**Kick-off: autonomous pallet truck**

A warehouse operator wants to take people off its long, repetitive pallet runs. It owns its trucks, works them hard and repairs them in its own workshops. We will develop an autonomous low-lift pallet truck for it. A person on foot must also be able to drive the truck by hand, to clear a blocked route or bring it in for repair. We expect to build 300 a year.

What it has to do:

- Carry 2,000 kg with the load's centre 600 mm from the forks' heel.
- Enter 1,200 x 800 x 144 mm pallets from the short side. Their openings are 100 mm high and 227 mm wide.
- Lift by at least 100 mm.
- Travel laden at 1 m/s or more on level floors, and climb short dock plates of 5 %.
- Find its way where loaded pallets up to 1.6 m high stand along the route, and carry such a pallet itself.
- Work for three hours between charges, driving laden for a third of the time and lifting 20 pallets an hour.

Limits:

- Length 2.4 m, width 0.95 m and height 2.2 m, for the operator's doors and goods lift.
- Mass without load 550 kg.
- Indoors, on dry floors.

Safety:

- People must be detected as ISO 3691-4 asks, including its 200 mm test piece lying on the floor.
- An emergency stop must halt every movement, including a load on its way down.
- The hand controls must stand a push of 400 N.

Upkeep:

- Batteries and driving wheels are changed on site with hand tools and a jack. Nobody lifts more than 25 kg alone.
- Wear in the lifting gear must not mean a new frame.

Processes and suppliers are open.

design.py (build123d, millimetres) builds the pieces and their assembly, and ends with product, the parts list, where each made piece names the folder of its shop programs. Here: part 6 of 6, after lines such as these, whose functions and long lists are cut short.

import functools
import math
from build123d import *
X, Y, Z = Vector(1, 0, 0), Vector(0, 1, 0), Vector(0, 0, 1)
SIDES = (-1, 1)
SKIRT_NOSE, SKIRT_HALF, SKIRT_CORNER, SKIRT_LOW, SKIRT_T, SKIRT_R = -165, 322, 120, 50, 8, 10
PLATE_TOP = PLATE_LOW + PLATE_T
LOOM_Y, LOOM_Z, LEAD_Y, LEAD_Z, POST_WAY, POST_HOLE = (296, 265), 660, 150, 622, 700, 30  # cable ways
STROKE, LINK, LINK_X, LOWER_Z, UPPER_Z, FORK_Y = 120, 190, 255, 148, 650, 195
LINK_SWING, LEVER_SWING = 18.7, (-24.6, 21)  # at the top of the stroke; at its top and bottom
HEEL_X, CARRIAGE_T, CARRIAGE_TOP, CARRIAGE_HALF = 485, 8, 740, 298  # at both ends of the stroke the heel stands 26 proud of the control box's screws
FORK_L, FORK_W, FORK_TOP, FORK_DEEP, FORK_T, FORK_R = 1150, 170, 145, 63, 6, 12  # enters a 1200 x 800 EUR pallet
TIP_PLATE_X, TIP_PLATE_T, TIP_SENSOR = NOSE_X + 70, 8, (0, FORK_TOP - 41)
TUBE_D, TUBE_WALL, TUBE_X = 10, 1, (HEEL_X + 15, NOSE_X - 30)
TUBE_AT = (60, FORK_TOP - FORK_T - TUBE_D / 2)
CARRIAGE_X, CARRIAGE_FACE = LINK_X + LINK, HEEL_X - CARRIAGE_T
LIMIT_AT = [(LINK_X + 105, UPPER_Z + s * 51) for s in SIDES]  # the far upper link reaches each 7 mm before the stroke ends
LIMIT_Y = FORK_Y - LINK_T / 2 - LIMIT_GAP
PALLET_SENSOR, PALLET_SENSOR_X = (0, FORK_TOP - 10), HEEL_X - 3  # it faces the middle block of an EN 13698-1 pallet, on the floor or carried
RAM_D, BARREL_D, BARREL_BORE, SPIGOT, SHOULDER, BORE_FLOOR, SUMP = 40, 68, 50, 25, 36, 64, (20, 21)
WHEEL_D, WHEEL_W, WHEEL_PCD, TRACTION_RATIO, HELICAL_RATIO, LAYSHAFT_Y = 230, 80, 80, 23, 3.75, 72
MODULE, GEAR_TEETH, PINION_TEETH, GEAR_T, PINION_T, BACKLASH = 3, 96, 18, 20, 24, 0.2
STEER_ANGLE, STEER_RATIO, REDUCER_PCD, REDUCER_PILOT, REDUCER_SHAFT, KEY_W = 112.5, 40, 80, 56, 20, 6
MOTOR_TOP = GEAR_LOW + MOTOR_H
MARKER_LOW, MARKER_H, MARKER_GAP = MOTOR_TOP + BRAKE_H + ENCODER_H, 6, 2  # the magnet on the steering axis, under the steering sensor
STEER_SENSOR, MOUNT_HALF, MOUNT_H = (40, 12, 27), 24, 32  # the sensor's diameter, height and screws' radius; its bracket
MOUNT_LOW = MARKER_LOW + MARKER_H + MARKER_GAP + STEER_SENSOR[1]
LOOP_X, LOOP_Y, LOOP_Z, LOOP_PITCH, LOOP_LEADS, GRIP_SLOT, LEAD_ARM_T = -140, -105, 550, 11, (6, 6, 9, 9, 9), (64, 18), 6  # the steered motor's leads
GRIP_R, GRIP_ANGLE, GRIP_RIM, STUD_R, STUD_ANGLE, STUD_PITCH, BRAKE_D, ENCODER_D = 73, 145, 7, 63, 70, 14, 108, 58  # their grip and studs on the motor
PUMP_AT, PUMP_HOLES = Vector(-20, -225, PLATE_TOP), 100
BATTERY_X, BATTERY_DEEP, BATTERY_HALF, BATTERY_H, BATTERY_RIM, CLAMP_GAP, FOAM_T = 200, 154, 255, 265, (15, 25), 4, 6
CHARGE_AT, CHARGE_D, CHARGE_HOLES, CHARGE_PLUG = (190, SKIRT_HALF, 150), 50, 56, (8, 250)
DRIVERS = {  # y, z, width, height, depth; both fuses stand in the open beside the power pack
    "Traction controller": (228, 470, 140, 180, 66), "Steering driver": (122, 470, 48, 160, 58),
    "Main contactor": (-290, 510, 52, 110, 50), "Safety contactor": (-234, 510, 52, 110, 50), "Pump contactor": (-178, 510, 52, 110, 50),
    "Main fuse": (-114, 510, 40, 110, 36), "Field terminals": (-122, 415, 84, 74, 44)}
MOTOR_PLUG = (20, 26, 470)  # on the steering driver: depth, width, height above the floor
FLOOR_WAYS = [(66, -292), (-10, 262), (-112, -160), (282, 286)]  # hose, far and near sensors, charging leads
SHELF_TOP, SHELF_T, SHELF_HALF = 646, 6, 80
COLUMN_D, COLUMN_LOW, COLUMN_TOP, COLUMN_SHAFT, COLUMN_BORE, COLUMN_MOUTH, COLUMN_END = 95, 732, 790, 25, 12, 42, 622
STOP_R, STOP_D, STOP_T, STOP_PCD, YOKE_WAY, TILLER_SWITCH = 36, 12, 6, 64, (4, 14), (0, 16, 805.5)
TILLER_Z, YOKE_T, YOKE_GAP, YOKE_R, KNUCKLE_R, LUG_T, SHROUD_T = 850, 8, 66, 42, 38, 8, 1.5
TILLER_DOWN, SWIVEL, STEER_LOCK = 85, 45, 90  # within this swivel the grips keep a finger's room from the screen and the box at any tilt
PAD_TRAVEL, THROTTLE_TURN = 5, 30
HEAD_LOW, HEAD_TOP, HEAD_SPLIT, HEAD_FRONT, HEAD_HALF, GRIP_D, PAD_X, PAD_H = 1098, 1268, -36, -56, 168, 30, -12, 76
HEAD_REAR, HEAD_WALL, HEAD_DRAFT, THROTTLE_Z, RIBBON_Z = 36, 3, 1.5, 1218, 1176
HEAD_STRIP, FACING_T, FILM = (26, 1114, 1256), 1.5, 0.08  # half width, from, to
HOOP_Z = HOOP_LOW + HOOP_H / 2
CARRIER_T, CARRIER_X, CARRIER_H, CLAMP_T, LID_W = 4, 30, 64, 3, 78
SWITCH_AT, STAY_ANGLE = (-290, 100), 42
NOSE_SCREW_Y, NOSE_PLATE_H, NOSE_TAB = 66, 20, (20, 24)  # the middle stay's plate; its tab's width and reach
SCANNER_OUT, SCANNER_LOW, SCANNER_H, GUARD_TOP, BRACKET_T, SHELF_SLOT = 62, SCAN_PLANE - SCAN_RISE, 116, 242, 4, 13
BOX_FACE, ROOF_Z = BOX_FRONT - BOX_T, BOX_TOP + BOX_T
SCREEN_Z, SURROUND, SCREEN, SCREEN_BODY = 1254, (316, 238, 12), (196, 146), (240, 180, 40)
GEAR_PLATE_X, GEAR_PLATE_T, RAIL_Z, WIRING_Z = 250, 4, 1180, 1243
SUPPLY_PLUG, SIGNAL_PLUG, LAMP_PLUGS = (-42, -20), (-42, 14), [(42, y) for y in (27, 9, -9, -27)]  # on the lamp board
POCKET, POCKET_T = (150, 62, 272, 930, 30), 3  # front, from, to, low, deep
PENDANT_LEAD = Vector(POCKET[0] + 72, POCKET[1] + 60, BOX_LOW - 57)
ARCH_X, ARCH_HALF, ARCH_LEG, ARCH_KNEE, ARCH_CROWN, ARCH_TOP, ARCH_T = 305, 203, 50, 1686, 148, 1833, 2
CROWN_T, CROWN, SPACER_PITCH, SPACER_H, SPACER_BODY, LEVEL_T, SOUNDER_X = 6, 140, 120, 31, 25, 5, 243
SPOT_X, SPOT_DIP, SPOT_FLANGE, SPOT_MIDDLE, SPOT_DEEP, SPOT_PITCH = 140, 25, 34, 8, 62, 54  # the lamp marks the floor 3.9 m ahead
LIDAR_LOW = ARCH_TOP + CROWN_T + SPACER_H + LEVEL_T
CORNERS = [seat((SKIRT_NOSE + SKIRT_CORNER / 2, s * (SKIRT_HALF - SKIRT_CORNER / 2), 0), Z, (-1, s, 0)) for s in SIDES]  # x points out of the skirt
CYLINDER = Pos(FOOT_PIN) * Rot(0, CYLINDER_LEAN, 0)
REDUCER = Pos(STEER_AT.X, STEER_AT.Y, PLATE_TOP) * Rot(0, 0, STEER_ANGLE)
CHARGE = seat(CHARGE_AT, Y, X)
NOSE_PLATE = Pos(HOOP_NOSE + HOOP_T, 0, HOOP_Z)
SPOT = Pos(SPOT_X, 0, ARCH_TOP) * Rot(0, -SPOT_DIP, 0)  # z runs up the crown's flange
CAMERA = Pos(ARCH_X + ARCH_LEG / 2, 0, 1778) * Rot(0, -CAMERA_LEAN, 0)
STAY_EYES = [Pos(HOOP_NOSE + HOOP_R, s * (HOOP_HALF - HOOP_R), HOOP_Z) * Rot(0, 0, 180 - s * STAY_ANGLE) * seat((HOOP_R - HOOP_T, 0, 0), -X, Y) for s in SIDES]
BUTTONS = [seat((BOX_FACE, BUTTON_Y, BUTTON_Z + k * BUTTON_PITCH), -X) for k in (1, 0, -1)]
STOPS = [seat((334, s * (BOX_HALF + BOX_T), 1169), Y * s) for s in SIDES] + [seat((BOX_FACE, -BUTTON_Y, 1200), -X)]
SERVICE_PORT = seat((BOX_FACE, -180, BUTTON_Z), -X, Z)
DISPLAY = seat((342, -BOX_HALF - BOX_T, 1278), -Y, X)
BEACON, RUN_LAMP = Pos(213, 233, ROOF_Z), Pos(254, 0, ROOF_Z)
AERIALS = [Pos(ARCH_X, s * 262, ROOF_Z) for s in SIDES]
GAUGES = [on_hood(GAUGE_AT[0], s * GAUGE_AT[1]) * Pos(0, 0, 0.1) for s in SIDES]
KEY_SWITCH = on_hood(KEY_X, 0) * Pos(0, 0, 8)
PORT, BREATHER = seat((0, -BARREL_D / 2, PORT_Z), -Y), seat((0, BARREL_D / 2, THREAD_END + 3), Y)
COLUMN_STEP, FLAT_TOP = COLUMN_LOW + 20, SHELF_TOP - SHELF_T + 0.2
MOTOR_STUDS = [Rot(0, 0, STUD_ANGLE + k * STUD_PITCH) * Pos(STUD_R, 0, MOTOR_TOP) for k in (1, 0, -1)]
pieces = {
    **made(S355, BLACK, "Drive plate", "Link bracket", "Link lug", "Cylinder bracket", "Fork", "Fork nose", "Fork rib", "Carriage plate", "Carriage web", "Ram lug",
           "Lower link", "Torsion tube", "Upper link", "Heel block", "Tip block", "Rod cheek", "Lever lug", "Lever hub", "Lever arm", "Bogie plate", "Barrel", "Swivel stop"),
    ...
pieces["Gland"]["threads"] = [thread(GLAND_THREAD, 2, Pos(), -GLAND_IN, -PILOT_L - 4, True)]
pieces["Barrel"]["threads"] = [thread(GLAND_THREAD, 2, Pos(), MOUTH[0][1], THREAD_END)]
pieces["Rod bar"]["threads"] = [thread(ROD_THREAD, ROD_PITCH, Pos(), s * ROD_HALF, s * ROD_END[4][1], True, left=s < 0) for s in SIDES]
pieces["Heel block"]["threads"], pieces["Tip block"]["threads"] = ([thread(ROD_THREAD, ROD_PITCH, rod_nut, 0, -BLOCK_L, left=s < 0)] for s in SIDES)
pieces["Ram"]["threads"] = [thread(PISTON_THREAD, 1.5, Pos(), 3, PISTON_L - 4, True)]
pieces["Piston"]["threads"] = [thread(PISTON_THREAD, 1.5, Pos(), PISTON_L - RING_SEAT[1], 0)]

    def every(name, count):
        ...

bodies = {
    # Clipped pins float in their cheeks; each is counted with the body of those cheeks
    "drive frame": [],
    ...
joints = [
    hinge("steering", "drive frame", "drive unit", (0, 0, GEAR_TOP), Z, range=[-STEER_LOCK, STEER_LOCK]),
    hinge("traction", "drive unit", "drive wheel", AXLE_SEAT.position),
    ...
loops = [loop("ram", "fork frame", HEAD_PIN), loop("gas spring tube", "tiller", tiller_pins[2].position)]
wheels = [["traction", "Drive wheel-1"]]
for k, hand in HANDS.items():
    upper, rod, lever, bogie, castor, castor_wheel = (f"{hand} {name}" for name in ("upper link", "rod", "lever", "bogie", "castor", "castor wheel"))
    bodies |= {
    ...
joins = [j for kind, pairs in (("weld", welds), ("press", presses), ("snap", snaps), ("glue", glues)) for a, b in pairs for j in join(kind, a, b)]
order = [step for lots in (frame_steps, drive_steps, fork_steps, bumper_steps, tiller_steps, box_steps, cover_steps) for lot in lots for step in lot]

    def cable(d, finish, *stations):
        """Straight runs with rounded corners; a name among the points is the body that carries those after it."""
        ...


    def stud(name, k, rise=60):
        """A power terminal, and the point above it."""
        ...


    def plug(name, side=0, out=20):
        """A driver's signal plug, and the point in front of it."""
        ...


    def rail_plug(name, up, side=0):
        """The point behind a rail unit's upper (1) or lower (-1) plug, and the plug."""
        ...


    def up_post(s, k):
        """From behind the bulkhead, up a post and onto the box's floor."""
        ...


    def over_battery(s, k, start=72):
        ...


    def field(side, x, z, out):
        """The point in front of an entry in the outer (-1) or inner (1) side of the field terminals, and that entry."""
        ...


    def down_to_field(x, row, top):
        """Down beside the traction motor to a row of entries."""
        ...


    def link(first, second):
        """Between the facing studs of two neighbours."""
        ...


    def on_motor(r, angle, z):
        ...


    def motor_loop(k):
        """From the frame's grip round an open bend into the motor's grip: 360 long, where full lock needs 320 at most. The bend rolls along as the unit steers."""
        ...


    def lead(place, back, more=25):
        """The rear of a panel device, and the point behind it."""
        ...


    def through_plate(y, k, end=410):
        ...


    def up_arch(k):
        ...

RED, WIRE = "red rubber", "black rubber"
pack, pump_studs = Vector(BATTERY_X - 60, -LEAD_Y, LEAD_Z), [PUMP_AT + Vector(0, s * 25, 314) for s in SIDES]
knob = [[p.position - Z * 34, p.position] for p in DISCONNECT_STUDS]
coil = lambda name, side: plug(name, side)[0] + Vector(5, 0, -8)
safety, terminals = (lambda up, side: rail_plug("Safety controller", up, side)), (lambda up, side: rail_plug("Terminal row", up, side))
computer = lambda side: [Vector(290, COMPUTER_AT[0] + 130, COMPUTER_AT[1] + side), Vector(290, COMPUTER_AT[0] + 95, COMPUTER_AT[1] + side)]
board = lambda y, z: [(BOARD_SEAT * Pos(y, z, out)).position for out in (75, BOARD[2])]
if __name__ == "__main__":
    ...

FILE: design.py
    mast_z = ARCH_TOP - ARCH_LEG / 2

    # Supply rails
    #   B+, 25.6 V, 160 A: battery, main fuse, disconnect, then the main and the safety contactor in series; 25 mm2 throughout. It feeds the traction controller (78 A,
    #     200 A peak), the steering driver (22 A, 45 A peak; 4 mm2 to its motor) and, through the pump contactor, the pump motor (75 A). The frame is no part of any circuit.
    #   Charging, 29 V, 60 A: socket to the battery's fused port; 16 mm2.
    #   Control, 25.6 V, 15 A, 2.5 mm2: from the main contactor's input by the field terminals' fuse and key relay to the DC converter and the traction controller,
    #     which precharges the drivers before the contactors close. The key switch carries only that relay's coil current.
    #   Logic, 24 V isolated, 10 A: DC converter and terminal row; computer, screen, scanners, camera, sensors and lamp board.
    # Stop circuit: emergency stops, bumper switches and safety scanners are two-channel inputs of the safety controller. Two looms join it to the field terminals, one a channel.
    #   Each holds the coil of one contactor and one of the two stop relays, and reads back their mirror contacts. Each relay has a contact in the brake's lead and one in the
    #   lowering valve's: either channel alone cuts B+, closes the brake and shuts the valve, and a welded contact bars the next start.
    #   They also bring it the traction encoder, both channels of the steering sensor and of the tiller's angle sensor, the tiller switch, the belly switch and the charging
    #   socket's pilot contact. It stops the truck if a sensor's channels differ or the wheel doesn't follow the tiller, picks the scanners' fields by speed and
    #   steering angle, and holds both contactors open while the charger is plugged in.
    # Lowering valve, 1 A: B+ from behind both contactors, by a 3 A fuse and both stop relays in the field terminals; the traction controller switches its return.
    # Traction motor: traction controller. Its link to the field terminals carries the encoder, the brake command, one channel of the tiller's angle sensor, the pump
    #   contactor's coil, the lowering valve's return, and the CAN of throttle module, battery and gauges. Its CAN goes on to the steering driver and,
    #   by the terminal row, to the computer. Steering motor and encoder: steering driver. Keypad: throttle module. Lamps and sounder: lamp board.
    # The leads of the hood's gauges and key switch unplug at those devices. A cable with several cores is drawn as one
    cables = [
        cable(9, RED, pack + Y * 11, (74, 11 - LEAD_Y, LEAD_Z), *stud("Main fuse", 1, 32)[::-1]),
        cable(9, RED, *stud("Main fuse", 0, 55), (60, -170, 600), *knob[1]),
        cable(9, RED, *stud("Main contactor", 0, 35), *knob[0]),
        cable(9, RED, *link("Main contactor", "Safety contactor")), cable(9, RED, *link("Safety contactor", "Pump contactor")),
        cable(9, RED, *stud("Safety contactor", 1, 22), (86, -200, 600), (90, -192, 700), (90, 130, 700), *stud("Traction controller", 0, 110)[::-1]),
        cable(9, RED, *stud("Pump contactor", 1, 25), (-20, -140, 615), (-20, -140, 690), pump_studs[1] + Z * 31, pump_studs[1]),
        cable(9, WIRE, pump_studs[0], pump_studs[0] + Z * 38, (16, -190, 690), (40, -11 - LEAD_Y, LEAD_Z), pack - Y * 11),
        cable(9, WIRE, *stud("Traction controller", 1, 87), (66, LEAD_Y, LEAD_Z), (170, LEAD_Y, LEAD_Z), (170, 40 - LEAD_Y, LEAD_Z)),
        *[cable(9, WIRE, *stud("Traction controller", 2 + k, 40 + LOOP_PITCH * k), (-70, 228 + 20 * k, 575 + LOOP_PITCH * k), (LOOP_X, 190, LOOP_Z + LOOP_PITCH * k), *motor_loop(k),
                on_motor(GRIP_R - 1, STUD_ANGLE + STUD_PITCH * (2 - k), LOOP_Z + LOOP_PITCH * k), p.position + Z * 14) for k, p in enumerate(MOTOR_STUDS)],
        *[cable(6, WIRE, *down_to_field(x, 3, low)[::-1], *[(*at, low) for at in ((90, 0), (90, 40), (10, 108), (-35, 108))],
                *[(ahead, 113, LOOP_Z + LOOP_PITCH * k) for ahead in (-92, LOOP_X)], *motor_loop(k), *end)
          for k, x, low, end in ((-2, 76, MOTOR_TOP - 21, [on_motor(BRAKE_D / 2, 112, LOOP_Z - 2 * LOOP_PITCH)]),
                                 (-1, 86, MOTOR_TOP - 13, [on_motor(58, 112, LOOP_Z - 2), on_motor(ENCODER_D / 2, 90, MARKER_LOW - 12)]))],  # brake, encoder
        *[cable(9, finish, *stud("Traction controller", k, 45 + 14 * k), *stud("Steering driver", k, 55 + 14 * k)[::-1]) for k, finish in enumerate((RED, WIRE))],
        cable(11, WIRE, *[(plug("Steering driver")[0].X + 10 - MOTOR_PLUG[0] - out, DRIVERS["Steering driver"][0], MOTOR_PLUG[2]) for out in (0, 16)],
              (REDUCER * Pos(-27, -27, MOTOR_PLUG[2] - PLATE_TOP)).position),  # steering motor
        cable(6, WIRE, *plug("Steering driver", 7, 24), (8, 170, 450), *[(REDUCER * Pos(0, -r, 542 - PLATE_TOP)).position for r in (70, 28)]),  # its encoder
        cable(5, WIRE, *plug("Steering driver", 0, 40), (-4, 150, 405), *plug("Traction controller", -26, 30)[::-1]),  # CAN
        cable(8, WIRE, *plug("Traction controller", -10, 44), (-16, 88, 385), (84, 88, 385), *field(1, 84, 398, 90)),  # link to the field terminals
        cable(4, RED, *[stud("Pump contactor", 0)[0] - Vector(out, 0, 5) for out in (4, 18)], (35, -189, 402), *field(-1, 68, 402, 25)),  # the lowering valve's feed
        cable(5, WIRE, *plug("Field terminals", 0, 30), PUMP_AT + Vector(0, 116, 138), PUMP_AT + Vector(0, 92, 138)),  # lowering valve
        cable(8, WIRE, *plug("Traction controller", 28, 30), (0, 295, 450), (10, 295, 640), *over_battery(1, 0), *terminals(-1, 60)),
        *[cable(d, WIRE, *field(-1, 84, z, 150)[::-1], (x, -322, z + 60), (x, -322, 600), *over_battery(-1, k, x), *end) for d, k, x, z, end in (
            (8, 0, 40, 398, [(425, -150, 1125), *rail_plug("DC converter", -1)]), (6, 4, 50, 408, safety(-1, 10)), (6, 5, 60, 418, safety(-1, 22)))],  # control rail, two stop looms
        cable(4, RED, *[stud("Main contactor", 0)[0] - Z * down for down in (10, 27)], (48, -140, 513), *stud("Field terminals", 0, 25)[::-1]),
        cable(4, WIRE, pack - Z * 9, (76, -LEAD_Y, LEAD_Z - 9), (50, -88, 570), (50, -88, 480), *stud("Field terminals", 1, 22)[::-1]),  # the control rail's return
        *[cable(8, finish, (CHARGE * Pos(9 * s, 0, -50)).position, (CHARGE * Pos(9 * s, 0, -80)).position,
                (CHARGE_AT[0] + 9 * s, SKIRT_HALF - 80, 215), (FLOOR_WAYS[3][0] + 6 * s, FLOOR_WAYS[3][1], 285),
                (FLOOR_WAYS[3][0] + 6 * s, FLOOR_WAYS[3][1], 520), (BATTERY_X + CHARGE_PLUG[0] + 8 * s, CHARGE_PLUG[1] + 45, LEAD_Z - 50),
                (BATTERY_X + CHARGE_PLUG[0] + 8 * s, CHARGE_PLUG[1] + 45, LEAD_Z),
                (BATTERY_X + CHARGE_PLUG[0] + 8 * s, CHARGE_PLUG[1], LEAD_Z)) for s, finish in zip(SIDES, (RED, WIRE))],
        cable(4, WIRE, *[(CHARGE * Pos(-20, 0, -back)).position for back in (50, 68)], (168, 262, 200), (160, 293, 235), (10, 293, 250), (-10, 270, 290), (-10, 270, 368),
              (12, 200, 368), (12, 90, 372), (88, 70, 372), (88, -20, 372), *field(1, 72, 398, 22)),  # charging pilot
        *[cable(4, WIRE, coil(name, side), coil(name, side) - Z * 24, *field(-1, x, z, out))
          for name, side, x, z, out in (("Main contactor", 10, 68, 414, 80), ("Safety contactor", 0, 68, 422, 45), ("Pump contactor", -10, 68, 430, 20))],  # coils and mirror contacts
        cable(4, WIRE, pack + Z * 9, (86, -LEAD_Y, LEAD_Z + 9), (86, -100, 586), *down_to_field(86, 0, 586)),  # battery CAN
        *[cable(4, WIRE, *lead(place, back, 14), *way, (20, -100, z), *down_to_field(x, row, z)) for place, back, way, x, row, z in (
            (GAUGES[0], 26, [(-85, -150, 620)], 70, 0, 580), (GAUGES[1], 26, [(-100, 120, 640), (-100, -100, 625)], 78, 0, 586), (KEY_SWITCH, 34, [(-92, -100, 610)], 70, 1, 592))],
        cable(4, WIRE, (20, -21, SHELF_TOP - 12), (45, -46, SHELF_TOP - 12), *down_to_field(78, 1, 620)),  # angle sensor
        cable(4, WIRE, *[(0, -STEER_SENSOR[0] / 2 - out, MOUNT_LOW - 6) for out in (0, 20)], *down_to_field(70, 2, MOUNT_LOW - 6)),  # steering sensor
        cable(6, WIRE, "tiller", (-12, 20, THROTTLE_Z - 14), (-12, 20, 1030), (16, 18, 930), (19, 4, TILLER_Z + 5),
              "tiller column", (16, 0, TILLER_Z - 22), (YOKE_WAY[0], 0, COLUMN_TOP + 12),
              (2, 0, COLUMN_STEP + 10), (2, 0, COLUMN_END - 22), "drive frame", *down_to_field(78, 2, COLUMN_END - 22)),
        cable(3, WIRE, "tiller column", *lead(Pos(TILLER_SWITCH), 32, 6), (-3, 0, COLUMN_STEP + 8), (-3, 0, COLUMN_END - 27), "drive frame", (30, -45, 595), *down_to_field(86, 1, 595)),
        cable(3, WIRE, "tiller", (PAD_X, 0, HEAD_TOP - 18), (PAD_X, 0, THROTTLE_Z + 18)),
        cable(3, WIRE, "tiller", (HEAD_REAR + FILM, 0, RIBBON_Z), (HEAD_REAR - 24, 0, RIBBON_Z), (HEAD_REAR - 24, 0, THROTTLE_Z - 14)),
        cable(12, WIRE, PUMP_AT + Vector(39, -39, 128), (38, -284, 460), (*FLOOR_WAYS[0], 385), (*FLOOR_WAYS[0], 245), (348, -285, 245), (348, -165, 245), (348, -165, 351),
              "barrel", (CYLINDER * PORT * Pos(0, 0, 48)).position, (CYLINDER * PORT * Pos(0, 0, 22)).position),  # hose
        *[cable(4, "steel", (SWITCH_AT[0] - 17, s * (SWITCH_AT[1] + 7), HOOP_Z - 2), (eye * Pos(0, 0, 25)).position) for s, eye in zip(SIDES, STAY_EYES)],  # bumper stays
        cable(4, "black plastic", (SWITCH_AT[0] - 20, 0, HOOP_Z - 2), (NOSE_PLATE * Pos(NOSE_TAB[1], 0, NOSE_PLATE_H / 2 + 1.5 * CLAMP_T + 2)).position),
        cable(5, WIRE, *[(SWITCH_AT[0] + 10, y, 135) for y in (16, SWITCH_AT[1] - 16)])]  # the middle bumper switch, in series with the far one
    for s, corner, (x, y), port in zip(SIDES, CORNERS, (FLOOR_WAYS[2], FLOOR_WAYS[1]), (lambda k: safety(-1, 10 * k - 40), lambda k: terminals(-1, 12 * k - 30))):
        rise = lambda dx: [(x + dx, y, 250), (x + dx, y, 400), (-90 if s < 0 else x, s * 285, 440), (0, s * 300, 640)]
        tip, tube_y = Vector(TIP_PLATE_X - 20, s * FORK_Y + TIP_SENSOR[0], TIP_SENSOR[1]), s * FORK_Y + TUBE_AT[0]
        cables += [
            cable(6, WIRE, *[(corner * Pos(out, 0, SCANNER_LOW + 25)).position for out in (SCANNER_OUT - 50, -40)], *rise(5), *over_battery(s, 1), *port(1)),
            cable(5, WIRE, (SWITCH_AT[0] + 25, s * 92, 135), (-215, s * 70, 125), (-146, s * 70, 125), (-125, s * 150, 150), *rise(-5), *over_battery(s, 2), *port(2)),
            cable(4, WIRE, "fork frame", tip, tip - X * 14, (TUBE_X[1] + 18, tube_y, TUBE_AT[1]), (CARRIAGE_FACE - 10, tube_y, TUBE_AT[1]), (CARRIAGE_FACE - 10, tube_y, 540),
                  (405, tube_y, 540), (400, tube_y, 470), "drive frame", (340, tube_y, 470), (340, s * 250, 590), *up_post(s, 3), *port(3))]
    cables += [cable(4, WIRE, "fork frame", *[(x, *PALLET_SENSOR) for x in (PALLET_SENSOR_X - 40, HEEL_X - 62)], (HEEL_X - 62, 90, PALLET_SENSOR[1]), (HEEL_X - 62, 90, 540), (380, 90, 540),
                     (378, 100, 470), "drive frame", (335, 105, 470), (335, 245, 560), *up_post(1, 4), *terminals(-1, 18))]
    cables += [cable(4, WIRE, (x, LIMIT_Y - 45, z), (x, 115 - 10 * k, z), (330, 115 - 10 * k, z - 25), (330, 125 - 10 * k, 545 - 8 * k), (328, 250, 575 - 8 * k),
                     *up_post(1, 5 + k), *terminals(-1, 30 + 12 * k)) for k, (x, z) in enumerate(LIMIT_AT)]
    cables += [cable(4, WIRE, *lead(place, back, 18), *through_plate(-252, k), *safety(1, 12 * k - 30))
               for k, (place, back) in enumerate([(p, 34) for p in BUTTONS] + [(SERVICE_PORT, 24)])]
    cables += [
        cable(4, WIRE, *lead(STOPS[0], 34, 18), (395, -270, 1200), *safety(1, 20)), cable(4, WIRE, *lead(STOPS[1], 34, 18), (400, 260, 1235), (420, -120, 1240), *safety(1, 28)),
        cable(4, WIRE, *lead(STOPS[2], 34, 18), *through_plate(250, 1, 335), (425, 200, 1245), (425, -120, 1245), *safety(1, 36)),
        cable(4, WIRE, *lead(DISPLAY, 24), (390, -150, 1270), *terminals(1, -80)), cable(6, WIRE, (BOX_FACE + SCREEN_BODY[2], 20, WIRING_Z), (290, 20, WIRING_Z), *computer(-20)),
        cable(4, WIRE, (POCKET[0] + POCKET[4] + 14, PENDANT_LEAD.Y, PENDANT_LEAD.Z), PENDANT_LEAD,
              (PENDANT_LEAD.X, PENDANT_LEAD.Y, 1150), *through_plate(20, 2), *terminals(1, -68)),
        cable(6, WIRE, *rail_plug("DC converter", 1)[::-1], *terminals(1, -56)), cable(6, WIRE, *safety(-1, 34)[::-1], *terminals(-1, -70)),
        cable(5, WIRE, *computer(-40)[::-1], (345, 10, 1255), *terminals(1, -44)),
        cable(5, WIRE, *computer(0)[::-1], (370, 0, 1290), *rail_plug("Radio switch", 1)), cable(5, WIRE, *rail_plug("Radio switch", -1)[::-1], *terminals(-1, -85)),
        cable(5, WIRE, *terminals(1, 0)[::-1], *board(*SUPPLY_PLUG)), cable(4, WIRE, *computer(20)[::-1], *board(*SIGNAL_PLUG)),
        cable(4, WIRE, *lead(BEACON, 20, 22), (330, 225, 1400), *board(*LAMP_PLUGS[0])), cable(4, WIRE, *lead(RUN_LAMP, 20, 22), (330, 100, 1400), *board(*LAMP_PLUGS[1])),
        *[cable(3, WIRE, *lead(p, 12, 30), (385, p.position.Y / 4, 1395), *rail_plug("Radio switch", 1, 10 * s)) for s, p in zip(SIDES, AERIALS)],
        cable(5, WIRE, *terminals(1, 70)[::-1], (360, 200, 1360), *up_arch(1), (380, 50, mast_z + 4),
              *[Vector(400, 0, LIDAR_LOW + 22) + (X * 54).rotate(Axis.Y, -a) for a in range(-40, 121, 20)], (ARCH_X + 53, 0, LIDAR_LOW + 45)),
        cable(5, WIRE, *terminals(1, 82)[::-1], (360, 212, 1360), *up_arch(5), (400, 50, mast_z - 4), (395, 10, mast_z - 8), (CAMERA * Pos(30, 10, -8)).position, (CAMERA * Pos(30, 10, -38)).position),
        cable(4, WIRE, *board(*LAMP_PLUGS[2])[::-1], *up_arch(2), (255, 52, mast_z + 4), *[(SPOT * Pos(out, 38, SPOT_MIDDLE - 18)).position for out in (25, 0)]),
        cable(4, WIRE, *board(*LAMP_PLUGS[3])[::-1], *up_arch(4), (268, 50, mast_z - 4), (SOUNDER_X + 6, 33, mast_z - 10))]

    product = {
        "name": "Autonomous pallet truck, 2,000 kg",
        "yearly": 300,

        "pieces": pieces, "bodies": bodies, "joins": joins, "joints": joints, "loops": loops,
        "stops": [{"joint": "lift", "at": -STROKE / 2, "between": ["Piston-1", "Barrel-1"]}, {"joint": "lift", "at": STROKE / 2, "between": ["Piston-1", "Gland-1"]},
                  *[{"joint": "tiller", "at": at, "between": ["Knuckle-1", "Strut pin-1"]} for at in (0, TILLER_DOWN)],
                  *[{"joint": "tiller swivel", "at": s * SWIVEL, "between": ["Stop pin-1", "Swivel stop-1"]} for s in SIDES],
                  *[{"joint": "throttle", "at": s * THROTTLE_TURN, "between": ["Butterfly-1", "Throttle-1"]} for s in SIDES],
                  *[{"joint": "belly pad", "at": at, "between": ["Belly pad-1", "Belly switch-1"]} for at in (0, PAD_TRAVEL)]],
        "couples": [
            {"follows": "steering pinion", "drive": "steering", "ratio": -GEAR_TEETH / PINION_TEETH, "between": ["Pinion-1", "Ring gear-1"]},
            {"follows": "steering rotor", "drive": "steering pinion", "ratio": STEER_RATIO, "between": ["Steering rotor-1", "Reducer output-1"], "unit": True},
            {"follows": "layshaft", "drive": "traction", "ratio": TRACTION_RATIO / HELICAL_RATIO, "between": ["Layshaft-1", "Crown wheel shaft-1"], "unit": True},
            {"follows": "traction rotor", "drive": "layshaft", "ratio": -HELICAL_RATIO, "between": ["Traction rotor-1", "Layshaft-1"], "unit": True}],
        "rolls": {"along": [1, 0, 0], "wheels": wheels},
        "drives": [
            # 6.4 N m x 23, at 2,250 rpm
            {"joint": "traction", "by": ["Traction stator-1", "Traction rotor-1"], "rated": 145, "peak": 360, "speed": 588, "brake": True},
            # 1.27 N m x 40 x 96 / 18 x 0.85
            {"joint": "steering", "by": ["Steering stator-1", "Steering rotor-1"], "rated": 230, "peak": 460, "speed": 60},
            # The rated load and the fork frame need 125 bar on the 50 mm piston, with the friction of bushes and seal; the relief valve starts to open at 137 bar and passes all the oil at 145.
            # It only pushes, weight lowers it, and its "brake" is the check valve
            {"joint": "lift", "by": ["Barrel-1", "Piston-1"], "rated": 25000, "peak": 28400, "speed": 40, "brake": True}],
        "tools": [{"on": "Fork-1", "at": [HEEL_X + 600, 0, FORK_TOP], "payload_kg": 2000}],
        "carries": [{"on": every("Fork", 2), "newtons": 19620}],
        "cables": cables, "order": order,
        "show": [
            {"move": {"lift": -60, "left bogie": LEVER_SWING[1], "right bogie": LEVER_SWING[1]}, "seconds": 1},
            {"move": {"roll": 600}, "seconds": 1.2},
            {"move": {"lift": 0, "left bogie": 0, "right bogie": 0}, "seconds": 0.7},
            {"move": {"lift": 60, "left bogie": LEVER_SWING[0], "right bogie": LEVER_SWING[0]}, "seconds": 0.7},
            {"move": {"roll": 0}, "seconds": 1.2},
            {"move": {"tiller": 50, "tiller swivel": 30, "steering": 60}, "seconds": 0.8},
            {"move": {"tiller swivel": -SWIVEL, "steering": -STEER_LOCK}, "seconds": 1}],
        "spec": {"grams": 470000, "size": [2165, 824, 1985], "volts": 24, "watts": 1500, "ip": 20, "loads": [{"in": "Barrel-1", "bar": 190}, {"joint": "tiller", "newtons": 400}],
                 "flows": [{"of": "oil", "bar": 145, "in": list((CYLINDER * PORT * Pos(0, 0, 18)).position), "out": list((CYLINDER * Pos(0, 0, BORE_FLOOR + STROKE / 4)).position), "bore": 5}]},
    }
